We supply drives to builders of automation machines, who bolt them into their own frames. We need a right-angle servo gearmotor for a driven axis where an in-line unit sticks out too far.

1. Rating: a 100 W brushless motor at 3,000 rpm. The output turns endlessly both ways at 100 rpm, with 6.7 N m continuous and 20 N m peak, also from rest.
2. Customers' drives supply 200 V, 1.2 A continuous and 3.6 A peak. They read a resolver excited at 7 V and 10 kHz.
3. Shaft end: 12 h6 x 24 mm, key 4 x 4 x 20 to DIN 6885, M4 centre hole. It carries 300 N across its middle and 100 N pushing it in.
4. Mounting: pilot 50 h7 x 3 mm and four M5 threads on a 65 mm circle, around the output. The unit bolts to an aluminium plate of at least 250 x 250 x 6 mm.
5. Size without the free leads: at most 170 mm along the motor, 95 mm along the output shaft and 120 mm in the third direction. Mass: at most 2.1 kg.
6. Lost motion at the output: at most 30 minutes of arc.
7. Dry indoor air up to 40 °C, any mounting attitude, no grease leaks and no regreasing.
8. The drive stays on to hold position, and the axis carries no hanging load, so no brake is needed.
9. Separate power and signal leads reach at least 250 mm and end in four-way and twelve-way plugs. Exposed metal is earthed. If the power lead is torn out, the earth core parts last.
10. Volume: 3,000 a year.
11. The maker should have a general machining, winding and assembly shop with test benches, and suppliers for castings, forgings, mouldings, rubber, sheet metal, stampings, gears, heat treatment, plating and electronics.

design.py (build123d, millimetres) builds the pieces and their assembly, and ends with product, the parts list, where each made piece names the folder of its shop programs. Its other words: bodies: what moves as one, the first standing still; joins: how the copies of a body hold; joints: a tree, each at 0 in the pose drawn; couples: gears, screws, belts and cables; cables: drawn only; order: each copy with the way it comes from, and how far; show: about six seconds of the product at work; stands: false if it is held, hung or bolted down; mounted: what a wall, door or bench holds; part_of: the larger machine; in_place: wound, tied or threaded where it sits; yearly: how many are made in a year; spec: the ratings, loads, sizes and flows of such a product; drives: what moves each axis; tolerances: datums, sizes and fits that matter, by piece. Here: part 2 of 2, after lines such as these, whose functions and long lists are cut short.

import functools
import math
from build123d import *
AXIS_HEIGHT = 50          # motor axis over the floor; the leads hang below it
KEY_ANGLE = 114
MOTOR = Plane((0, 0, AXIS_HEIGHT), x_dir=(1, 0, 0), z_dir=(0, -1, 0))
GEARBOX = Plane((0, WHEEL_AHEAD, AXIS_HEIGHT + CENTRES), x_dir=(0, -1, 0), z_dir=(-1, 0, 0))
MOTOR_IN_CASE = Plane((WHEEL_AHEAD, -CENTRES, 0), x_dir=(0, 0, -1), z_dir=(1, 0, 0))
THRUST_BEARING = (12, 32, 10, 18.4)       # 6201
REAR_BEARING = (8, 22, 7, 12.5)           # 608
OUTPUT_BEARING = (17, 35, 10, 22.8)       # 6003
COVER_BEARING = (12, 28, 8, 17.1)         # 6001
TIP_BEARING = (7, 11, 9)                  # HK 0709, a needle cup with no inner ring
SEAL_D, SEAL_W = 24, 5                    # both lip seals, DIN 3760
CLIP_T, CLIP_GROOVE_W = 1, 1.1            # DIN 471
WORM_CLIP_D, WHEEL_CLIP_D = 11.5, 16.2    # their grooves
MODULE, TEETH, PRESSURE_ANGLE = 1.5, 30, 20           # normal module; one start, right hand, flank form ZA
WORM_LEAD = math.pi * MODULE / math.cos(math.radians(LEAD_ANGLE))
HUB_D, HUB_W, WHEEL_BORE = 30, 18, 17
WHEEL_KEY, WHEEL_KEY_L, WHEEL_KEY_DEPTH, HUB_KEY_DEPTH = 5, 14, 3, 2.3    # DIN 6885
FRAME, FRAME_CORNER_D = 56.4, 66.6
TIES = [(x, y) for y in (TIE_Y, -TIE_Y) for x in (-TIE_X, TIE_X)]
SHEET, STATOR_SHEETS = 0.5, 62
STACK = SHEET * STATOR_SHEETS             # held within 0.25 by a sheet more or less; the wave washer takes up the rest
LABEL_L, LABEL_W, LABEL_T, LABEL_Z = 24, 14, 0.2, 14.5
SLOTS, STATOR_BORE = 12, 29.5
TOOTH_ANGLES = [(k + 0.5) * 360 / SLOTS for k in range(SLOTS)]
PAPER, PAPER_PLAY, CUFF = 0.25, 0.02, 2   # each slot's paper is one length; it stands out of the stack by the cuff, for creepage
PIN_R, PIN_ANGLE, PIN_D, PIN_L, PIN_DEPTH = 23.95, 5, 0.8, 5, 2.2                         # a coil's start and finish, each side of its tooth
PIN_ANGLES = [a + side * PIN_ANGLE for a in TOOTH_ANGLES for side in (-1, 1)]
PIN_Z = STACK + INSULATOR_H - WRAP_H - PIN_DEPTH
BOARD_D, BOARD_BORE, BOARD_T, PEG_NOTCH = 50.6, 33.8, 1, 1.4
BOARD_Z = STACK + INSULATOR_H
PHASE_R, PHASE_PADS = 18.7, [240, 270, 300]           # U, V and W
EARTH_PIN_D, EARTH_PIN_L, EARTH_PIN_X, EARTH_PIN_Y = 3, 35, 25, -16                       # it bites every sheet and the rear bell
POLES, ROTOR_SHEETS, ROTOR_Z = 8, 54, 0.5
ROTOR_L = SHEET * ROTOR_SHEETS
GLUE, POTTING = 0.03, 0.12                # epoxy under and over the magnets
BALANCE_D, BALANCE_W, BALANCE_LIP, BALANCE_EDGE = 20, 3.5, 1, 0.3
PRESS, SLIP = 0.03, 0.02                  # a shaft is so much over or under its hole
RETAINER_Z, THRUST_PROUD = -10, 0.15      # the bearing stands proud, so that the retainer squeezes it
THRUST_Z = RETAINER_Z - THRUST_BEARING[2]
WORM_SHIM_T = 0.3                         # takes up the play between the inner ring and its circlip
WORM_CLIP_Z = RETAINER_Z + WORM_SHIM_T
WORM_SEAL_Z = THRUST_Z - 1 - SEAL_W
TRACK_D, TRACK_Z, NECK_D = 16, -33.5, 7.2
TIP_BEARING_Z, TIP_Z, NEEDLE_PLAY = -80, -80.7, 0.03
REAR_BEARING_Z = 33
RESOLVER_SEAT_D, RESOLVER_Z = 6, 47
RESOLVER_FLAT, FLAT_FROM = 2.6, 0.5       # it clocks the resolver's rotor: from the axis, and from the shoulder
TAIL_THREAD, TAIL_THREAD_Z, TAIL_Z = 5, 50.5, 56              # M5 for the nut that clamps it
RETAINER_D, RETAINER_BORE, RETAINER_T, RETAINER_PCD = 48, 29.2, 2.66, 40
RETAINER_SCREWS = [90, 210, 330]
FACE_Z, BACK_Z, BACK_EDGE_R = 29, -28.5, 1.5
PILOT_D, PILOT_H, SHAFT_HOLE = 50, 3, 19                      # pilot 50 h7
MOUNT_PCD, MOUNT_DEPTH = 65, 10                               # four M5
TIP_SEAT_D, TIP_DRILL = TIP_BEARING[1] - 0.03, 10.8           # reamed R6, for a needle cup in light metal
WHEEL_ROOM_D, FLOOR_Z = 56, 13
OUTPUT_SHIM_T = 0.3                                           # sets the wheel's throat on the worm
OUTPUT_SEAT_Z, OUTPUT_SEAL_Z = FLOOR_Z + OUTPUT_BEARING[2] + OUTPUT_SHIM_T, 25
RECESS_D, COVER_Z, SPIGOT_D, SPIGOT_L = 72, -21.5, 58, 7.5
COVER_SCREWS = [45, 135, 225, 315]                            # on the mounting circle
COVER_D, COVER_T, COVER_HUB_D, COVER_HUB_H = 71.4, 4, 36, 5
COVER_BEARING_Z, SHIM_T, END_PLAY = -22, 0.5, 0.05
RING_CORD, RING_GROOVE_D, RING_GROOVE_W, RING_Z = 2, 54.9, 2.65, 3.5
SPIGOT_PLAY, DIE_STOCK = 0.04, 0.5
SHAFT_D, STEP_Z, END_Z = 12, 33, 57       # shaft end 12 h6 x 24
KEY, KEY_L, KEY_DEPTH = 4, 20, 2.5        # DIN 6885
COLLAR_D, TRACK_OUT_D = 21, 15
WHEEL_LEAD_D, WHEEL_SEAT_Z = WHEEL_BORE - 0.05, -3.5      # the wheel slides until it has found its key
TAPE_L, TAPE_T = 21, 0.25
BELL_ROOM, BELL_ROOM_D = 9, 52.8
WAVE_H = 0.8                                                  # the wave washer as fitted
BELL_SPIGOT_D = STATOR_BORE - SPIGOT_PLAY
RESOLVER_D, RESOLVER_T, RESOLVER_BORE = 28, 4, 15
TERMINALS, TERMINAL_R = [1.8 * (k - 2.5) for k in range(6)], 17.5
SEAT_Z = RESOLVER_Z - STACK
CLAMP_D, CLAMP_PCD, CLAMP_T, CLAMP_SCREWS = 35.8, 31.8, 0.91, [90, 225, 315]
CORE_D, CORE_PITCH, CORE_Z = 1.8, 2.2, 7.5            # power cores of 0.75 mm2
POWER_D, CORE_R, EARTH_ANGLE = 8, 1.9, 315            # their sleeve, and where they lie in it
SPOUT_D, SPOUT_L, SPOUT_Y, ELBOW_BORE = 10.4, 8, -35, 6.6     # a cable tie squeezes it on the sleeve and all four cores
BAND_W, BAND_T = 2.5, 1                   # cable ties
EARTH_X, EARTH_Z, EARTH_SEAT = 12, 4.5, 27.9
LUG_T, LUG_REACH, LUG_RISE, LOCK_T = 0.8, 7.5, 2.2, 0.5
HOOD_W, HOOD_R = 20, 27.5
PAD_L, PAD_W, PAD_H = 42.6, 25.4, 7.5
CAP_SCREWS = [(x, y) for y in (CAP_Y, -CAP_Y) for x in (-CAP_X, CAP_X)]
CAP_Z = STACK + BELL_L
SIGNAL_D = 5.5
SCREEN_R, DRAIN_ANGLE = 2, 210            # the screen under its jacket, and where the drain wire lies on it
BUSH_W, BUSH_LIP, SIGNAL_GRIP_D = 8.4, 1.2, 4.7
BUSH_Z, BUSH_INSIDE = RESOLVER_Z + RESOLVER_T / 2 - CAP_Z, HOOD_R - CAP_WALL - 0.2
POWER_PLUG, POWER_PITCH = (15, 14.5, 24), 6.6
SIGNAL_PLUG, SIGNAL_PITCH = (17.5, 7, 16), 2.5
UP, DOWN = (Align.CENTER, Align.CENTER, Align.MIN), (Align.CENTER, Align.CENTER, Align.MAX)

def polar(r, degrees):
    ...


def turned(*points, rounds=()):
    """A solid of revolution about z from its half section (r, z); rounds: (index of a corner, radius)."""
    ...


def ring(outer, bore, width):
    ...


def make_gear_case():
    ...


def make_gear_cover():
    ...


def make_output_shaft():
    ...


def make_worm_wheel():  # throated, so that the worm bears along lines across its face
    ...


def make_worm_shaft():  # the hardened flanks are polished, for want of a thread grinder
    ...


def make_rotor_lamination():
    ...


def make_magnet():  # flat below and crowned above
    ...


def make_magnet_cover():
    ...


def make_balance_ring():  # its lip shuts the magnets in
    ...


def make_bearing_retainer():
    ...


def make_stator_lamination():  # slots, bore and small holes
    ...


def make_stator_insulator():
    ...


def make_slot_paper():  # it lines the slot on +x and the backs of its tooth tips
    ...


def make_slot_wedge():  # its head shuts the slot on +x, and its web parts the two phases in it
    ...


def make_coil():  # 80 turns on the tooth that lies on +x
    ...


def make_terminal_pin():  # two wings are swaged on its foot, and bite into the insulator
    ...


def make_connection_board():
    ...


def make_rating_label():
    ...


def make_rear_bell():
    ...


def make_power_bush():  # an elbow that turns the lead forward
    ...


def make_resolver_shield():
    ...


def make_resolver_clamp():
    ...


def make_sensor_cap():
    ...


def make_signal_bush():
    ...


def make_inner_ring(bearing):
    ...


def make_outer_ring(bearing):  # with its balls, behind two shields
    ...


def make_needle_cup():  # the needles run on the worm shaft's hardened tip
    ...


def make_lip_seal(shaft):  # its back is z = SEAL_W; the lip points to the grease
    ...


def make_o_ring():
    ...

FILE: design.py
def make_circlip(groove):  # DIN 471
    with BuildPart() as clip:
        with BuildSketch():
            with Locations((-0.35, 0)):
                Circle(groove / 2 + 1.6)
            with Locations(*[polar(groove / 2 + 1.5, a) for a in (-17, 17)]):
                Circle(1.7)
                Circle(0.8, mode=Mode.SUBTRACT)
            Circle(groove / 2, mode=Mode.SUBTRACT)
            Rectangle(groove, 1.5, align=(Align.MIN, Align.CENTER), mode=Mode.SUBTRACT)
        extrude(amount=CLIP_T)
    return clip.part


def make_wave_washer():
    thick = 0.25
    rims = [Edge.make_spline([(*polar(r, a), (WAVE_H - thick) * (1 + math.cos(math.radians(3 * a))) / 2) for a in range(0, 360, 15)], periodic=True) for r in (8.25, 10.85)]
    with BuildPart() as washer:
        add(Solid.extrude(Face.make_surface_from_curves(*rims), (0, 0, thick)))
    return washer.part


def make_key(size, length, square_end=False):  # DIN 6885; its underside is x = 0
    with BuildPart() as key:
        with BuildSketch(Plane.YZ):
            SlotOverall(length, size, rotation=90)
            if square_end:
                Rectangle(size, length / 2, align=(Align.CENTER, Align.MIN))
        extrude(amount=size)
    return key.part


def make_shaft_tape():
    top = SHAFT_D / 2 - KEY_DEPTH + KEY
    with BuildSketch(mode=Mode.PRIVATE) as wrapped:      # drawn taut from the shaft over the key's corners
        corner, reach = math.degrees(math.atan2(KEY / 2, top)), math.hypot(KEY / 2, top)
        leaves = corner + math.degrees(math.acos(SHAFT_D / 2 / reach))
        Circle(SHAFT_D / 2)
        Polygon((0, 0), polar(SHAFT_D / 2, -leaves), (top, -KEY / 2), (top, KEY / 2), polar(SHAFT_D / 2, leaves), align=None)
    with BuildPart() as tape:
        with BuildSketch():
            add(wrapped.sketch)
            offset(amount=TAPE_T)
            add(wrapped.sketch, mode=Mode.SUBTRACT)
        extrude(amount=TAPE_L)
    return tape.part


def make_resolver_stator():
    bore, yoke, teeth = RESOLVER_BORE / 2, 11, 16
    with BuildPart() as stator:
        with BuildSketch():
            Circle(RESOLVER_D / 2)
            Circle(yoke, mode=Mode.SUBTRACT)
            with PolarLocations((bore + yoke) / 2, teeth, start_angle=180 / teeth):
                Rectangle(yoke - bore + 1, 2.2)
            Circle(bore, mode=Mode.SUBTRACT)
        extrude(amount=RESOLVER_T)
        with Locations((0, 0, RESOLVER_T / 2)), PolarLocations(9.4, teeth, start_angle=180 / teeth):      # coils
            Box(2.2, 2.8, RESOLVER_T + 3.2)
        with Locations((0, 0, -1.8)):                                                                 # insulator
            add(ring(2 * yoke + 1.8, 2 * yoke - 0.6, RESOLVER_T + 3.6))
        with Locations((0, -yoke - 2, RESOLVER_T / 2)):                                               # terminal block
            Box(11.5, 5, RESOLVER_T + 2)
        with Locations(*[(x, 1.5 - TERMINAL_R, RESOLVER_T / 2) for x in TERMINALS]):
            Box(1, 3, 0.6)
    return stator.part


def make_resolver_rotor():  # four lobes, for eight poles
    with BuildPart() as rotor:
        with BuildSketch():
            with BuildLine():
                Spline(*[polar(RESOLVER_BORE / 2 - 0.9 + 0.55 * math.cos(math.radians(4 * a)), a) for a in range(0, 360, 15)], periodic=True)
            make_face()
            Circle((RESOLVER_SEAT_D + SLIP / 2) / 2, mode=Mode.SUBTRACT)
            with Locations((RESOLVER_FLAT + SLIP, 0)):
                Rectangle(1, RESOLVER_SEAT_D, align=(Align.MIN, Align.CENTER))
        extrude(amount=RESOLVER_T)
    return rotor.part


def make_screw(d, length, head_d, head_h, drive):
    """Socket cap ("cap"), button ("button") or cross-recessed pan head ("pan")."""
    tip = 0.12 * d
    with BuildPart() as screw:
        add(turned((0, -length), (d / 2 - tip, -length), (d / 2, tip - length), (d / 2, 0), (0, 0)))
        Cylinder(head_d / 2, head_h, align=UP)
        fillet(screw.edges().group_by(Axis.Z)[-1], head_h * {"cap": 0.12, "button": 0.8, "pan": 0.55}[drive])
        with BuildSketch(Plane.XY.offset(head_h)):
            if drive == "pan":
                Rectangle(0.52 * head_d, 0.2 * d)
                Rectangle(0.2 * d, 0.52 * head_d)
            else:
                RegularPolygon(1.25 if drive == "cap" else 1, 6, major_radius=False)
        extrude(amount=-0.55 * head_h, mode=Mode.SUBTRACT)
    return screw.part


def make_earth_lug():
    with BuildPart() as lug:
        Cylinder(2.9, LUG_T, align=UP)
        Cylinder(1.6, LUG_T, align=UP, mode=Mode.SUBTRACT)
        with BuildSketch(Plane.YZ):                      # cranked neck
            Polygon((2.2, 0), (3.1, 0), (3.6, 0.5), (6, 0.5), (6, 0.5 + LUG_T), (3.6, 0.5 + LUG_T), (3.1, LUG_T), (2.2, LUG_T), align=None)
        extrude(amount=1.2, both=True)
        with Locations(Location((0, LUG_REACH, LUG_RISE), (90, 0, 0))):
            Cylinder(1.7, 5)
            Cylinder(CORE_D / 2, 5, mode=Mode.SUBTRACT)
    return lug.part


def make_thin_nut():  # ISO 4035 M5
    with BuildPart() as nut:
        with BuildSketch():
            RegularPolygon(4, 6, major_radius=False)
        extrude(amount=2.5)
        add(turned((TAIL_THREAD / 2, 0), (3.9, 0), (4.7, 0.6), (4.7, 1.9), (3.9, 2.5), (TAIL_THREAD / 2, 2.5)), mode=Mode.INTERSECT)
    return nut.part


def make_spring_pin():  # ISO 13337, as fitted
    r, wall = EARTH_PIN_D / 2, 0.3
    with BuildPart() as pin:
        add(turned((r - wall, 0), (r - 0.15, 0), (r, 0.4), (r, EARTH_PIN_L - 0.4), (r - 0.15, EARTH_PIN_L), (r - wall, EARTH_PIN_L)))
        Box(EARTH_PIN_D, 0.3, EARTH_PIN_L, align=(Align.MIN, Align.CENTER, Align.MIN), mode=Mode.SUBTRACT)
    return pin.part


def make_cable_tie(d):  # drawn tight, its head on +x
    r = d / 2 - 0.15
    with BuildPart() as tie:
        add(ring(2 * (r + BAND_T), 2 * r, BAND_W))
        with Locations((r + 0.2, 0, 0)):
            Box(3.4, 4.4, 4.4, align=(Align.MIN, Align.CENTER, Align.MIN))
    return tie.part


def make_power_plug():  # its wires enter at z = 0; the mating end points to -z
    w, d, h = POWER_PLUG
    with BuildPart() as plug:
        Box(w, d, h, align=DOWN)
        fillet(plug.edges().filter_by(Axis.Z), 0.6)
        with GridLocations(POWER_PITCH + 0.3, POWER_PITCH, 2, 2):
            Box(POWER_PITCH - 0.4, POWER_PITCH - 0.6, 8, align=DOWN, mode=Mode.SUBTRACT)
            with Locations((0, 0, -8)):                  # crimp barrels
                Cylinder(1.4, 4, align=UP)
        with Locations((0, 0, -h)):                      # the shroud, with four pins and a key
            Box(w - 2, d - 2, 10, align=UP, mode=Mode.SUBTRACT)
            with Locations((0, 0, 10)), GridLocations(POWER_PITCH + 0.3, POWER_PITCH, 2, 2):
                Cylinder(1, 8, align=DOWN)
            with Locations((0, d / 2 - 1.5, 0)):
                Box(1.5, 1.2, 10, align=UP)
            with Locations((-1.8, -d / 2, 0), (1.8, -d / 2, 0)):      # the latch's catches
                Box(1, 2, 3, align=UP)
    return plug.part


def make_signal_plug():  # its wires enter at z = 0; the mating end points to -z
    w, d, h = SIGNAL_PLUG
    with BuildPart() as plug:
        Box(w - 1.5, d - 1, h, align=DOWN)
        Box(w, d, 2, align=DOWN)
        with Locations((0, d / 2, -h)):                  # latch: root, arm and thumb pad
            Box(7, 3, 3, align=UP)
            with Locations((0, 1.6, 0)):
                Box(7, 1.2, h - 1, align=UP)
            with Locations((0, 2, h - 3)):
                Box(10, 2, 2.5, align=UP)
        with Locations((1 - w / 2, -1, -h), (w / 2 - 1, -1, -h)):     # keys
            Box(2, 2, h / 2, align=UP)
        with GridLocations(SIGNAL_PITCH, SIGNAL_PITCH, 6, 2):
            Box(1.9, 1.9, 4, align=DOWN, mode=Mode.SUBTRACT)
            with Locations((0, 0, -h)):
                Box(1, 1, 4, align=UP, mode=Mode.SUBTRACT)
    return plug.part


# ================================================================ places
def in_motor(z=0.0, x=0.0, y=0.0, turn=0.0, flip=False):
    return MOTOR.location * Location((x, y, z), (180 * flip, 0, turn))


def in_gearbox(z=0.0, x=0.0, y=0.0, flip=False):
    return GEARBOX.location * Location((x, y, z), (180 * flip, 0, 0))


def on_output(z=0.0, x=0.0, turn=0.0):
    return GEARBOX.location * Rotation(0, 0, KEY_ANGLE + turn) * Location((x, 0, z))


EARTH_AT = Location((EARTH_X, -STACK - EARTH_Z, AXIS_HEIGHT - EARTH_SEAT), (180, 0, 0))
POWER_PLUG_AT = Location((-72, -46, 25), (-20, -12, 29))
SIGNAL_PLUG_AT = Location((-54, -14, 45), (-34, -43, -123))
REAR, FRONT, BEHIND, OUT, BELOW = [0, -1, 0], [0, 1, 0], [1, 0, 0], [-1, 0, 0], [0, 0, -1]

if __name__ == "__main__":
    stator_sheet, rotor_sheet, insulator, coil, magnet = make_stator_lamination(), make_rotor_lamination(), make_stator_insulator(), make_coil(), make_magnet()
    tie_screw, cover_screw, retainer_screw = make_screw(3, 50, 5.5, 3, "cap"), make_screw(3, 10, 5.5, 3, "cap"), make_screw(3, 8, 5.7, 1.65, "button")
    cap_screw, clamp_screw, balance_ring = make_screw(2, 10, 4, 1.6, "pan"), make_screw(2, 5, 4, 1.6, "pan"), make_balance_ring()
    slot_paper, slot_wedge, terminal_pin = make_slot_paper(), make_slot_wedge(), make_terminal_pin()
    assembly = Compound(children=[
        in_gearbox() * make_gear_case(),  # Gear case-1
        in_gearbox(COVER_Z) * make_gear_cover(),  # Gear cover-1
        in_gearbox(COVER_Z + RING_Z) * make_o_ring(),  # Cover O-ring-1
        *[in_gearbox(COVER_Z - COVER_T, *polar(MOUNT_PCD / 2, a), flip=True) * cover_screw for a in COVER_SCREWS],  # Cover screw
        in_gearbox(COVER_BEARING_Z - END_PLAY - SHIM_T) * ring(27.8, 22, SHIM_T),  # Shim ring-1
        in_gearbox(COVER_BEARING_Z) * make_outer_ring(COVER_BEARING),  # Cover bearing outer ring-1
        in_gearbox(COVER_BEARING_Z) * make_inner_ring(COVER_BEARING),  # Cover bearing inner ring-1
        in_gearbox(FLOOR_Z) * make_outer_ring(OUTPUT_BEARING),  # Output bearing outer ring-1
        in_gearbox(FLOOR_Z) * make_inner_ring(OUTPUT_BEARING),  # Output bearing inner ring-1
        in_gearbox(OUTPUT_SEAT_Z - OUTPUT_SHIM_T) * ring(34.8, 25, OUTPUT_SHIM_T),  # Wheel shim ring-1
        in_gearbox(OUTPUT_SEAL_Z) * make_lip_seal(TRACK_OUT_D),  # Output seal-1
        on_output() * make_output_shaft(),  # Output shaft-1
        on_output() * make_worm_wheel(),  # Worm wheel-1
        on_output(0, WHEEL_BORE / 2 - WHEEL_KEY_DEPTH) * make_key(WHEEL_KEY, WHEEL_KEY_L),  # Wheel key-1
        on_output(-HUB_W / 2 - CLIP_T, turn=180) * make_circlip(WHEEL_CLIP_D),  # Wheel circlip-1
        on_output(END_Z - KEY_L / 2, SHAFT_D / 2 - KEY_DEPTH) * make_key(KEY, KEY_L, square_end=True),  # Output key-1
        on_output(END_Z - TAPE_L) * make_shaft_tape(),  # Shaft tape-1
        in_motor() * make_worm_shaft(),  # Worm shaft-1
        in_motor(TIP_BEARING_Z) * make_needle_cup(),  # Tip bearing-1
        in_motor(WORM_SEAL_Z) * make_lip_seal(TRACK_D),  # Worm seal-1
        in_motor(THRUST_Z) * make_outer_ring(THRUST_BEARING),  # Thrust bearing outer ring-1
        in_motor(THRUST_Z) * make_inner_ring(THRUST_BEARING),  # Thrust bearing inner ring-1
        in_motor(RETAINER_Z) * ring(18, THRUST_BEARING[0] + 0.1, WORM_SHIM_T),  # Worm shim ring-1
        in_motor(WORM_CLIP_Z) * make_circlip(WORM_CLIP_D),  # Worm circlip-1
        in_motor(RETAINER_Z) * make_bearing_retainer(),  # Bearing retainer-1
        *[in_motor(RETAINER_Z + RETAINER_T, *polar(RETAINER_PCD / 2, a)) * retainer_screw for a in RETAINER_SCREWS],  # Retainer screw
        *[in_motor(ROTOR_Z + k * SHEET) * rotor_sheet for k in range(ROTOR_SHEETS)],  # Rotor lamination
        *[in_motor(ROTOR_Z + GLUE, turn=360 / POLES * k) * magnet for k in range(POLES)],  # Magnet
        in_motor(ROTOR_Z - BALANCE_LIP) * make_magnet_cover(),  # Magnet cover-1
        in_motor(ROTOR_Z, flip=True) * balance_ring,  # Balance ring-1
        in_motor(ROTOR_Z + ROTOR_L) * balance_ring,  # Balance ring-2
        in_motor(REAR_BEARING_Z) * make_outer_ring(REAR_BEARING),  # Rear bearing outer ring-1
        in_motor(REAR_BEARING_Z) * make_inner_ring(REAR_BEARING),  # Rear bearing inner ring-1
        in_motor(REAR_BEARING_Z + REAR_BEARING[2]) * make_wave_washer(),  # Wave washer-1
        *[in_motor(k * SHEET) * stator_sheet for k in range(STATOR_SHEETS)],  # Stator lamination
        in_motor(flip=True) * insulator,  # Stator insulator-1
        in_motor(STACK) * insulator,  # Stator insulator-2
        in_motor(0, EARTH_PIN_X, EARTH_PIN_Y) * make_spring_pin(),  # Earth pin-1
        *[in_motor(-CUFF, turn=360 / SLOTS * k) * slot_paper for k in range(SLOTS)],  # Slot paper
        *[in_motor(-CUFF, turn=360 / SLOTS * k) * slot_wedge for k in range(SLOTS)],  # Slot wedge
        *[in_motor(turn=a) * coil for a in TOOTH_ANGLES],  # Stator coil
        *[in_motor(PIN_Z, *polar(PIN_R, a), turn=a) * terminal_pin for a in PIN_ANGLES],  # Terminal pin
        in_motor(BOARD_Z) * make_connection_board(),  # Connection board-1
        in_motor(STACK) * make_rear_bell(),  # Rear bell-1
        in_motor(STACK) * make_power_bush(),  # Power lead bush-1
        in_motor(STACK - SPOUT_L + 2, y=SPOUT_Y) * make_cable_tie(SPOUT_D),  # Power lead tie-1
        *[in_motor(CAP_Z, x, y) * tie_screw for x, y in TIES],  # Tie screw
        EARTH_AT * make_earth_lug(),  # Earth lug-1
        EARTH_AT * Location((0, 0, LUG_T)) * ring(6, 3.2, LOCK_T),  # Earth lock washer-1
        EARTH_AT * Location((0, 0, LUG_T + LOCK_T)) * make_screw(3, 6, 5.6, 2.4, "pan"),  # Earth screw-1
        in_motor(CAP_Z) * make_resolver_shield(),  # Resolver shield-1
        in_motor(RESOLVER_Z) * make_resolver_rotor(),  # Resolver rotor-1
        in_motor(RESOLVER_Z + RESOLVER_T) * ring(10, 5.3, 1),  # Resolver washer-1
        in_motor(RESOLVER_Z + RESOLVER_T + 1) * make_thin_nut(),  # Resolver nut-1
        in_motor(RESOLVER_Z) * make_resolver_stator(),  # Resolver stator-1
        in_motor(RESOLVER_Z + RESOLVER_T) * make_resolver_clamp(),  # Resolver clamp-1
        *[in_motor(RESOLVER_Z + RESOLVER_T + CLAMP_T, *polar(CLAMP_PCD / 2, a)) * clamp_screw for a in CLAMP_SCREWS],  # Clamp screw
        in_motor(CAP_Z) * make_sensor_cap(),  # Sensor cap-1
        in_motor(CAP_Z) * make_signal_bush(),  # Signal lead bush-1
        in_motor(CAP_Z + BUSH_Z, y=BUSH_LIP - BUSH_INSIDE) * Rotation(-90, 0, -90) * make_cable_tie(SIGNAL_D),  # Signal lead tie-1
        *[in_motor(CAP_Z + PAD_H, x, y) * cap_screw for x, y in CAP_SCREWS],  # Cap screw
        in_motor(LABEL_Z, -FRAME / 2) * Rotation(0, -90, 0) * make_rating_label(),  # Rating label-1
        POWER_PLUG_AT * make_power_plug(),  # Power plug-1
        SIGNAL_PLUG_AT * make_signal_plug(),  # Signal plug-1
    ])


# ================================================================ leads
def spot(place, x=0.0, y=0.0, z=0.0):
    return (place * Location((x, y, z))).position


def heading(place, x=0.0, y=0.0, z=0.0):
    return spot(place, x, y, z) - spot(place)


def smooth(points):
    """Stations (point, direction) of a lead that runs through these points."""
    p = [Vector(v) for v in points]
    legs = [(b - a).normalized() for a, b in zip(p, p[1:])]
    return [(v, (a + b).normalized()) for v, a, b in zip(p, [legs[0], *legs], [*legs, legs[-1]])]


def beside(stations, radius, angle, twist=0):
    """The stations of a core that lies off the middle of its sleeve, and winds round it by the angle twist."""
    side, out = Vector(1, 0, 0), []
    for k, (point, way) in enumerate((Vector(p), Vector(w).normalized()) for p, w in stations):
        side = (side - way * side.dot(way)).normalized()
        right, up = polar(radius, angle + twist * k / (len(stations) - 1))
        out.append((point + side * right + side.cross(way) * up, way))
    return out


def cable(d, finish, stations):
    return {"d": d, "finish": finish, "through": [["stator", [round(v, 2) for v in Vector(p)], [round(v, 3) for v in Vector(way).normalized()]] for p, way in stations]}


POWER_SLEEVE = smooth([*(spot(in_motor(STACK - z), y=SPOUT_Y) for z in (0, SPOUT_L)), (-1, -14, 14.6), (-4, 0, 12.5), (-9, 16, 8.5), (-14, 36, 5), (-20, 61, 4.5), (-29, 86, 4.5),
                       (-40, 106, 9), (-56, 111, 22), (-68, 98, 35), (-74, 75, 43), (-77, 50, 46), (-78, 22, 47), (-78, 0, 45), (-77, -17, 43)])
SIGNAL_JACKET = [(spot(in_motor(CAP_Z + BUSH_Z), y=BUSH_LIP - BUSH_INSIDE + BAND_W + 0.5), BELOW), (spot(in_motor(CAP_Z + BUSH_Z), y=-HOOD_R - BUSH_LIP), BELOW), ((-6, -34, 3.2), (-0.35, 0.93, 0)),
                 *smooth([(-6, -34, 3.2), (-22, -19.5, 3), (-62, 7, 3), (-93, 26, 3), (-115, 40, 4), (-132, 49, 13), (-138, 50, 29), (-133, 43, 44),
                          (-120, 30, 53), (-103, 17, 57), (-90, 9, 57), (-77, 0, 56)])[1:]]


def power_core(pad, angle, way_x, way_y, finish):
    """One core of the power lead: from its pad on the board, or from the earth lug, through the bush and the sleeve to its way of the plug."""
    if pad is None:      # its loop of slack lies behind the tie, so that it is the last core to part
        way_out = spot(in_motor(STACK + BELL_ROOM + BUSH_LIP, y=SPOUT_Y), *polar(CORE_R, angle))
        start = [(spot(EARTH_AT, 0, LUG_REACH - 2, LUG_RISE), REAR), (spot(EARTH_AT, 0, LUG_REACH + 2.5, LUG_RISE), REAR),
                 (way_out + (7.8, -9, 1.8), (-0.6, 0.2, -0.75)), (way_out + (2.2, -4.2, -0.3), (-0.75, 0.65, 0.05)), (way_out, FRONT)]
    else:
        k, level = pad - 1, in_motor(STACK + CORE_Z)
        start = [(spot(in_motor(BOARD_Z + BOARD_T + CORE_D / 2), *polar(PHASE_R, PHASE_PADS[pad])), heading(level, -3 * k, -1)),
                 (spot(level, k * CORE_PITCH, -PIN_R), BELOW), (spot(level, k * CORE_PITCH, SPOUT_Y + ELBOW_BORE / 2), BELOW)]
    x, y, into = way_x * (POWER_PITCH + 0.3) / 2, way_y * POWER_PITCH / 2, heading(POWER_PLUG_AT, z=-1)
    return cable(CORE_D, finish, [*start, *beside(POWER_SLEEVE, CORE_R, angle, twist=45), (spot(POWER_PLUG_AT, x, y, 1), into), (spot(POWER_PLUG_AT, x, y, -4), into)])


def signal_wire(k, finish):
    """One wire of the signal lead: from its terminal on the resolver, through the jacket to its way of the plug."""
    x, y, into = (k // 2 - 1.5) * SIGNAL_PITCH, (k % 2 - 0.5) * SIGNAL_PITCH, heading(SIGNAL_PLUG_AT, z=-1)
    return cable(0.9, finish, [(spot(in_motor(CAP_Z + BUSH_Z), TERMINALS[k], -TERMINAL_R), (-0.4 * TERMINALS[k], 0, -1)), *beside(SIGNAL_JACKET, 1.5, (180, 120, 240, 60, 300, 0)[k]),
                               (spot(SIGNAL_PLUG_AT, x, y, 1), into), (spot(SIGNAL_PLUG_AT, x, y, -3.8), into)])


def drain_wire():
    """From the signal lead's screen, which ends under the heat-shrink sleeve, to the last way of the plug."""
    x, y, into = 2.5 * SIGNAL_PITCH, SIGNAL_PITCH / 2, heading(SIGNAL_PLUG_AT, z=-1)
    return cable(0.9, "black plastic", [*beside(SIGNAL_JACKET, SCREEN_R, DRAIN_ANGLE)[-2:], (spot(SIGNAL_PLUG_AT, x, y, 1), into), (spot(SIGNAL_PLUG_AT, x, y, -3.8), into)])


# ================================================================ product
def copies(piece, count):
    return [f"{piece}-{k + 1}" for k in range(count)]


def rings(name):
    return [f"{name} bearing inner ring-1", f"{name} bearing outer ring-1"]


def put(names, way, travel=40, **more):
    return {"put": [names] if isinstance(names, str) else names, "from": way, "travel": travel, **more}


def made(folder, material, finish, **more):
    return {"folder": folder, "material": material, "finish": finish, **more}


def bought(name, material, finish, grams, **more):
    return {"bought": name, "material": material, "finish": finish, "grams": grams, **more}


def fit(at, size, ra=0.8, **more):
    return {"at": list(at), "size": size, "ra": ra, **more}


def worm_bore(d, z, size, ra=0.8, **more):
    """A fit of the gear case on the worm's axis."""
    return fit(spot(MOTOR_IN_CASE.location, *polar(d / 2, 225), z), size, ra, **more)


def keyway(x, width, z):
    """Both flanks of a keyway on +x."""
    return [{"at": [x, side * width / 2, z], "place": 0.02} for side in (-1, 1)]


STATOR_STACK, ROTOR_STACK, COILS, MAGNETS = copies("Stator lamination", STATOR_SHEETS), copies("Rotor lamination", ROTOR_SHEETS), copies("Stator coil", SLOTS), copies("Magnet", POLES)
BALANCE_RINGS, PAPERS, WEDGES, PINS = copies("Balance ring", 2), copies("Slot paper", SLOTS), copies("Slot wedge", SLOTS), copies("Terminal pin", 2 * SLOTS)
BEARINGS = {"Thrust": "6201", "Rear": "608", "Output": "6003", "Cover": "6001"}
RESOLVER = "variable-reluctance resolver 4X, 28 x 6 with flat, 7 V 10 kHz"

product = {
    "name": "Right-angle AC servo gearmotor, 100 W, worm stage 30:1",
    "yearly": 3000,
    "part_of": "automation machine",
    "stands": False,
    "mounted": ["Gear case-1"],
    "pieces": {
        "Gear case": made("gear_case", "aluminium A356", "aluminium"),
        "Gear cover": made("gear_cover", "aluminium A380", "aluminium"),
        "Output shaft": made("output_shaft", "alloy steel 42CrMo4", "steel"),
        "Worm wheel": made("worm_wheel", "phosphor bronze", "bronze"),
        "Worm shaft": made("worm_shaft", "case-hardening steel 16MnCr5", "steel"),
        "Bearing retainer": made("bearing_retainer", "structural steel S355", "zinc steel"),
        "Rotor lamination": made("rotor_lamination", "electrical steel M400-50A", "steel"),
        "Magnet cover": made("magnet_cover", "stainless steel 304", "stainless steel"),
        "Balance ring": made("balance_ring", "brass C360", "brass"),
        "Stator lamination": made("stator_lamination", "electrical steel M400-50A", "black paint"),
        "Stator insulator": made("stator_insulator", "PA6-GF30 V0", "white plastic"),
        "Connection board": made("connection_board", "FR4", "green plastic"),
        "Rear bell": made("rear_bell", "aluminium A380", "aluminium"),
        "Power lead bush": made("power_lead_bush", "rubber NBR", "black rubber"),
        "Signal lead bush": made("signal_lead_bush", "rubber NBR", "black rubber"),
        "Resolver shield": made("resolver_shield", "steel DC01", "zinc steel"),
        "Resolver clamp": made("resolver_clamp", "stainless spring steel 301", "stainless steel"),
        "Sensor cap": made("sensor_cap", "PBT-GF30", "black plastic"),
        "Rating label": made("rating_label", "PET", "white plastic"),
        **{f"{name} bearing {part} ring": {"bought": f"BEARING {size}"} for name, size in BEARINGS.items() for part in ("inner", "outer")},
        "Tip bearing": bought("drawn cup needle roller bearing HK 0709, 7 x 11 x 9", "bearing steel 100Cr6", "steel", 2.3),
        "Output seal": bought("radial lip seal DIN 3760 15 x 24 x 5 NBR", "rubber NBR", "black rubber", 2.5),
        "Worm seal": bought("radial lip seal DIN 3760 16 x 24 x 5 FKM", "rubber FKM", "black rubber", 2.5),
        "Cover O-ring": {"bought": "ORING 54x2", "material": "rubber NBR"},
        "Shim ring": bought("shim ring DIN 988 22 x 28 x 0.5, chosen at assembly", "spring steel", "steel", 0.9),
        "Wheel shim ring": bought("shim ring DIN 988 25 x 35 x 0.3, chosen at assembly", "spring steel", "steel", 1.1),
        "Worm shim ring": bought("shim ring DIN 988 12 x 18 x 0.3, chosen at assembly", "spring steel", "steel", 0.3),
        "Wave washer": bought("wave spring washer for a 608 bearing, 21.7 x 16.5 x 0.25, free height 1.5, 25 N as fitted", "spring steel", "blackened steel", 0.25, flexible=True),
        "Worm circlip": bought("circlip DIN 471 12 x 1", "spring steel", "blackened steel", 0.5, flexible=True),
        "Wheel circlip": bought("circlip DIN 471 17 x 1", "spring steel", "blackened steel", 0.8, flexible=True),
        "Wheel key": bought("parallel key DIN 6885 A 5 x 5 x 14", "steel C45", "steel", 2.5),
        "Output key": bought("parallel key DIN 6885 AB 4 x 4 x 20", "steel C45", "steel", 2.5),
        "Shaft tape": bought("crepe masking tape, wound over the key for shipping", "paper", "#d9c56a paint", 0.2),
        "Magnet": bought("bread-loaf magnet NdFeB N42SH, 8.4 x 2.7 x 26.5, crown R8.5", "neodymium", "nickel", 3.9),
        "Stator coil": bought("enamelled copper wire 0.335 grade 2, 80 turns wound in place: coil of the 100 W 200 V servo motor", "copper", "copper", 5.6),
        "Slot paper": bought("slot liner, polyester laminate 0.25, class F, cut and folded from the roll", "PET", "#e6dfc4 plastic", 0.3),
        "Slot wedge": bought("slot wedge with phase separator, polyester strip, class F, cut to length", "PET", "white plastic", 0.3),
        "Terminal pin": bought("bobbin terminal pin 0.8 x 5 with swaged barbs, tinned", "phosphor bronze", "tin", 0.02),
        "Earth pin": bought("slotted spring pin ISO 13337 3 x 35", "spring steel", "steel", 0.7),
        "Resolver stator": bought(RESOLVER, "steel", "dark grey paint", 14),
        "Resolver rotor": bought(RESOLVER, "steel", "steel", 3.4),
        "Earth lug": bought("crimp ring terminal M3, 0.5 to 1 mm2", "copper", "tin", 0.5),
        "Earth lock washer": bought("serrated lock washer DIN 6798 A 3.2", "spring steel", "zinc steel", 0.06),
        **{f"{name} lead tie": bought("cable tie 100 x 2.5, 80 N, drawn tight and cut off", "PA6", "black plastic", 0.1) for name in ("Power", "Signal")},
        "Power plug": bought("4-way latching power plug housing with crimp contacts, 300 V 10 A", "PA6", "#ece9d8 plastic", 5),
        "Signal plug": bought("12-way latching signal plug housing with crimp contacts, 2.5 mm pitch", "PBT-GF30", "black plastic", 3),
        # The nut and all screws but the earth screw, which has its lock washer, are set with medium thread locker.
        "Resolver nut": {"bought": "ISO4035 M5", "finish": "zinc steel"},
        "Resolver washer": {"bought": "ISO7089 M5", "finish": "zinc steel"},
        "Tie screw": {"bought": "ISO4762 M3x50", "finish": "zinc steel"},
        "Cover screw": {"bought": "ISO4762 M3x10", "finish": "zinc steel"},
        "Retainer screw": {"bought": "ISO7380 M3x8", "finish": "zinc steel"},
        "Earth screw": {"bought": "ISO7045 M3x6", "finish": "zinc steel"},
        "Clamp screw": {"bought": "ISO7045 M2x5", "finish": "zinc steel"},
        "Cap screw": {"bought": "ISO7045 M2x10", "finish": "zinc steel"},
    },
    "bodies": {
        "stator": ["Gear case-1"],
        "rotor": ["Worm shaft-1", "Worm shim ring-1", "Worm circlip-1", *ROTOR_STACK, *MAGNETS, "Magnet cover-1", *BALANCE_RINGS,
                  "Resolver rotor-1", "Resolver washer-1", "Resolver nut-1", *[rings(n)[0] for n in ("Thrust", "Rear")]],
        "output": ["Output shaft-1", "Worm wheel-1", "Wheel key-1", "Wheel circlip-1", "Output key-1", "Shaft tape-1", *[rings(n)[0] for n in ("Output", "Cover")]],
    },

    "joins": [
        *[[a, b, "glue"] for stack in (STATOR_STACK, ROTOR_STACK) for a, b in zip(stack, stack[1:])],
        *[["Earth pin-1", name, "press"] for name in (*STATOR_STACK[1:], "Rear bell-1")],
        # The winding's varnish bonds insulators, papers and wedges to all that they touch; one bond of each is listed
        ["Stator insulator-1", STATOR_STACK[0], "glue"], ["Stator insulator-2", STATOR_STACK[-1], "glue"],
        *[[paper, name, "glue"] for paper, wedge in zip(PAPERS, WEDGES) for name in ("Stator insulator-1", wedge)],
        *[[coil, insulator, "tie"] for coil in COILS for insulator in copies("Stator insulator", 2)],
        *[[pin, "Stator insulator-2", "press"] for pin in PINS],
        *[[pin, name, "solder"] for k, pin in enumerate(PINS) for name in (COILS[k // 2], "Connection board-1")],
        ["Rating label-1", STATOR_STACK[STATOR_SHEETS // 2], "glue"],      # it sticks to all the sheets under it
        ["Resolver shield-1", "Rear bell-1", "glue"],
        ["Power lead tie-1", "Power lead bush-1", "tie"],
        # The seals' rubber jackets are 0.2 over their bores, and are drawn as fitted
        *[[name, "Gear case-1", "press"] for name in ("Output seal-1", "Worm seal-1", "Tip bearing-1")],
        *[[name, "Worm shaft-1", "press"] for name in (*ROTOR_STACK, *BALANCE_RINGS, "Thrust bearing inner ring-1", "Rear bearing inner ring-1")],
        ["Worm circlip-1", "Worm shaft-1", "snap"],
        # A magnet is also bonded to the edges of all the yoke's sheets, which are not listed
        *[[magnet, name, "glue"] for magnet in MAGNETS for name in (BALANCE_RINGS[0], "Magnet cover-1")],
        *[[name, "Output shaft-1", "press"] for name in ("Worm wheel-1", "Output bearing inner ring-1", "Cover bearing inner ring-1")],
        ["Wheel circlip-1", "Output shaft-1", "snap"],
        ["Shaft tape-1", "Output shaft-1", "glue"], ["Shaft tape-1", "Output key-1", "glue"],
    ],
    "joints": [
        {"name": "output", "type": "hinge", "on": "stator", "moves": "output", "at": list(GEARBOX.origin), "axis": OUT},
        {"name": "rotor", "type": "hinge", "on": "stator", "moves": "rotor", "at": list(MOTOR.origin), "axis": FRONT},
    ],
    "couples": [{"follows": "rotor", "drive": "output", "ratio": TEETH, "between": ["Worm shaft-1", "Worm wheel-1"]}],
    # The motor gives 0.41 N m an ampere, less 0.03 N m of drag. At 3000 rpm the stage gives 72 % (friction 0.05), and the rated torque takes 0.83 A.
    # From rest it gives 53 % (friction 0.11): 1.2 A start 7.4 N m, and 3.6 A (1.46 N m) start 22 N m. Once it runs, the drive limits the torque to the peak.
    # The rating holds when it is bolted to an aluminium plate of 250 x 250 x 6, or its like. The worm doesn't lock itself safely: the drive holds the load.
    # All twelve coils and eight magnets drive; one of each is named
    "drives": [{"joint": "output", "by": ["Stator coil-1", "Magnet-1"], "rated": 6.7, "peak": 20, "speed": 600, "brake": False}],
    # Supply: the external servo drive, which also holds the fuses, the motor's overload protection and the stop circuit. The motor never hangs on the mains.
    #   Phases U, V, W: 200 V PWM, 1.2 A rated and 3.6 A peak; power plug > white, red and black cores of 0.75 mm2 > connection board > 24 pins > 12 coils in star.
    #   Protective earth: power plug > green core > earth lug on the rear bell > earth pin through the stack, and tie screws to the case.
    #   Resolver: 7 V 10 kHz 50 mA in on R1/R2, cosine out on S1/S3, sine on S2/S4; signal plug > three twisted pairs > its six terminals.
    #   Screen: the drive's earth > signal plug > black drain wire > screen round the three pairs, which is cut back and insulated at the motor.
    "cables": [
        cable(POWER_D, "black rubber", POWER_SLEEVE),
        power_core(0, 225, -1, 1, "white plastic"),
        power_core(1, 135, 1, 1, "#8c2a22 plastic"),
        power_core(2, 45, 1, -1, "black plastic"),
        power_core(None, EARTH_ANGLE, -1, -1, "#2f8a3c plastic"),
        cable(SIGNAL_D, "black rubber", SIGNAL_JACKET),
        cable(6.8, "#2e2e30 rubber", SIGNAL_JACKET[-3:-1]),       # heat-shrink sleeve
        *[signal_wire(k, f"{colour} plastic") for k, colour in enumerate(("#3f8f86", "#2c6e68", "#b08a5a", "#8a6238", "#c8323c", "#8c2a22"))],
        drain_wire(),
    ],
    # The leads are fitted on the way: each is threaded through its bush, and soldered to the board before the stator is varnished, or to the resolver before
    # it is seated. The plugs' contacts are crimped on and pushed into the housings. Bushes and housings are listed as put on by themselves
    "order": [
        {"group": "wound stator", "steps": [
            {"put": [STATOR_STACK[0]]}, *[put(name, REAR, 10) for name in STATOR_STACK[1:]],
            put("Earth pin-1", REAR, 40), put("Stator insulator-1", FRONT, 15), put("Stator insulator-2", REAR, 15), put(PINS, REAR, 10), put(PAPERS, REAR, 45),
            *[{"put": [name], "in_place": "wound"} for name in COILS],
            put(WEDGES, REAR, 45), put("Connection board-1", REAR, 15)]},
        # The yoke's sheets are stacked in a fixture that fits the magnets' seats, and baked into one pack.
        {"group": "yoke", "steps": [{"put": [ROTOR_STACK[0]]}, *[put(name, REAR, 10) for name in ROTOR_STACK[1:]]]},
        # The pack is pressed on in a jig that clocks it to the shaft's flat. The magnets are magnetised when the rotor is whole.
        {"group": "motor rotor", "steps": [
            {"put": ["Worm shaft-1"]}, put(rings("Thrust"), REAR, 80), put("Worm shim ring-1", REAR, 70), put("Worm circlip-1", REAR, 70),
            put(BALANCE_RINGS[0], REAR, 65), put("@yoke", REAR, 65),
            *[put(name, list(heading(in_motor(turn=360 / POLES * k), x=1)), 15) for k, name in enumerate(MAGNETS)],
            put(BALANCE_RINGS[1], REAR, 35), put("Magnet cover-1", REAR, 60), put(rings("Rear"), REAR, 25)]},
        {"group": "bell", "steps": [{"put": ["Rear bell-1"]}, put("Wave washer-1", FRONT, 20)]},
        {"group": "wheel shaft", "steps": [
            {"put": ["Output shaft-1"]}, put("Wheel key-1", list(heading(on_output(), x=1)), 15), put("Worm wheel-1", BEHIND), put("Wheel circlip-1", BEHIND, 20),
            put(rings("Cover"), BEHIND, 15), put(rings("Output"), OUT, 50)]},
        {"group": "cover", "steps": [{"put": ["Gear cover-1"]}, put("Cover O-ring-1", OUT, 15), put("Shim ring-1", OUT, 15)]},
        {"put": ["Gear case-1"]},
        put("Tip bearing-1", REAR, 95), put("Worm seal-1", REAR), put("Output seal-1", BEHIND, 65),
        # The shims are chosen by gauge: the first brings the throat within 0.05 of the worm's plane, the second sets the end play. A sleeve leads the keyway through the seal.
        put("Wheel shim ring-1", BEHIND, 60), put("@wheel shaft", BEHIND, 90),
        # The grease goes in before the cover. The worm is then screwed into the wheel's throat.
        put("@cover", BEHIND, 20), put(copies("Cover screw", 4), BEHIND, 20),
        put("@motor rotor", REAR, 90, lead=WORM_LEAD, at=list(MOTOR.origin)), put("Bearing retainer-1", REAR, 70), put(copies("Retainer screw", 3), REAR, 75),
        put("@wound stator", REAR, 65), put("Power lead bush-1", BELOW, 15), put("@bell", REAR, 30), put(copies("Tie screw", 4), REAR, 60),
        {"put": ["Power lead tie-1"], "in_place": "tied"},
        # The resolver's rotor slides onto the flat, and its nut is tightened against the held output; its stator turns 5 degrees each way for phasing, and is then clamped.
        put("Resolver shield-1", REAR, 15), put("Resolver rotor-1", REAR, 15), put("Resolver washer-1", REAR, 15), put("Resolver nut-1", REAR, 15),
        put("Resolver stator-1", REAR, 15), put("Resolver clamp-1", REAR, 15),
        put(copies("Clamp screw", 3), REAR, 15), put("Signal lead bush-1", REAR, 15), {"put": ["Signal lead tie-1"], "in_place": "tied"},
        put("Sensor cap-1", REAR, 25), put(copies("Cap screw", 4), REAR, 30),
        put("Earth lug-1", BELOW, 10), put("Earth lock washer-1", BELOW, 10), put("Earth screw-1", BELOW, 10),
        put("Output key-1", list(heading(on_output(), x=1)), 10), {"put": ["Shaft tape-1"], "in_place": "wound"}, put("Rating label-1", OUT, 10),
        put("Power plug-1", list(heading(POWER_PLUG_AT, y=-1)), 20), put("Signal plug-1", list(heading(SIGNAL_PLUG_AT, y=-1)), 20),
    ],
    "show": [{"move": {"output": 180}, "seconds": 2}, {"move": {"output": 90}, "seconds": 1.5}, {"move": {"output": 360}, "seconds": 2.5, "steady": True}],
    # The shafts' bearing seats are k5, which is js5 about the sizes as drawn; the wheel's seat is p6 and the needle cup's R6, which are h6 and H6 on theirs.
    # The keyways are N9 in the shaft and JS9 in the wheel, DIN 6885.
    "tolerances": {
        "Gear case": {"general": "ISO 2768-mK", "datums": [[MOUNT_PCD / 2 - 4, 10, FACE_Z], [PILOT_D / 2, 0, FACE_Z + 1], list(spot(MOTOR_IN_CASE.location, z=THRUST_Z + 5))],
                      "features": [fit((PILOT_D / 2, 0, FACE_Z + 1), "h7", 1.6), fit((OUTPUT_BEARING[1] / 2, 0, FLOOR_Z + 5), "H7", position=0.03),
                                   fit((0, SPIGOT_D / 2, COVER_Z + 4), "H7", 1.6, position=0.03), fit((SEAL_D / 2, 0, OUTPUT_SEAL_Z + 2), "H8", 1.6),
                                   worm_bore(THRUST_BEARING[1], THRUST_Z + 5, "H7", position=0.03), worm_bore(TIP_SEAT_D, TIP_BEARING_Z + 4, "H6", position=0.03),
                                   worm_bore(SEAL_D, WORM_SEAL_Z + 2, "H8", 1.6), worm_bore(FRAME_CORNER_D, 1, "H8", 1.6, position=0.05)]},
        "Gear cover": {"general": "ISO 2768-mK", "datums": [[*polar(MOUNT_PCD / 2, 90), 0], [(SPIGOT_D - SPIGOT_PLAY) / 2, 0, 1]],
                       "features": [fit(((SPIGOT_D - SPIGOT_PLAY) / 2, 0, 1), "js6", 1.6), fit((COVER_BEARING[1] / 2, 0, 3), "H7", position=0.03), fit((RING_GROOVE_D / 2, 0, RING_Z), "h9", 1.6)]},
        "Rear bell": {"general": "ISO 2768-mK", "datums": [[0, FRAME / 2 - 1, 0], [BELL_SPIGOT_D / 2, 0, -0.6]],
                      "features": [fit((BELL_SPIGOT_D / 2, 0, -0.6), "h7", 1.6), fit((REAR_BEARING[1] / 2, 0, 5), "H7", position=0.02),
                                   fit((0, (RESOLVER_D + SLIP) / 2, SEAT_Z + 2), "H7", 1.6, position=0.03), fit((EARTH_PIN_X, EARTH_PIN_Y, 2), "H12", 3.2, position=0.1)]},
        "Worm wheel": {"general": "ISO 2768-mK", "features": [fit((-WHEEL_BORE / 2, 0, 0), "H7"), *keyway(WHEEL_BORE / 2 + 1, WHEEL_KEY, 0)]},
        "Output shaft": {"general": "ISO 2768-mK", "features": [
            fit((-SHAFT_D / 2, 0, END_Z - 10), "h6"), fit((TRACK_OUT_D / 2, 0, OUTPUT_SEAL_Z + 2), "h8", 0.4), fit((OUTPUT_BEARING[0] / 2, 0, FLOOR_Z + 5), "js5"),
            fit((-(WHEEL_BORE + PRESS) / 2, 0, 2), "h6"), fit((-WHEEL_LEAD_D / 2, 0, -6), "h7"), fit((COVER_BEARING[0] / 2, 0, COVER_BEARING_Z + 4), "js5"),
            *keyway(SHAFT_D / 2 - 1.5, KEY, END_Z - 8), *keyway(WHEEL_BORE / 2 - 1.5, WHEEL_KEY, 0)]},
        "Worm shaft": {"general": "ISO 2768-mK", "features": [
            fit((TIP_BEARING[0] / 2, 0, TIP_BEARING_Z + 4), "h5", 0.2), fit((TRACK_D / 2, 0, WORM_SEAL_Z + 1), "h8", 0.4), fit((THRUST_BEARING[0] / 2, 0, THRUST_Z + 5), "js5"),
            fit((REAR_BEARING[0] / 2, 0, REAR_BEARING_Z + 4), "js5"), fit((SLIP / 4 - RESOLVER_SEAT_D / 2, 0, RESOLVER_Z + 2), "js5")]},
    },
    "spec": {
        "grams": 1900,
        "volts": 200, "watts": 100, "rpm": 3000,
        "mates": [["Gear case-1", "PCD 65"]],
        "loads": [{"joint": "output", "newton_metres": 20},
                  {"on": "Output shaft-1", "newtons": 300, "way": BELOW, "at": list(spot(on_output((STEP_Z + END_Z) / 2)))},
                  {"on": "Output shaft-1", "newtons": 100, "way": BEHIND, "at": list(spot(on_output(END_Z)))}],
    },
}
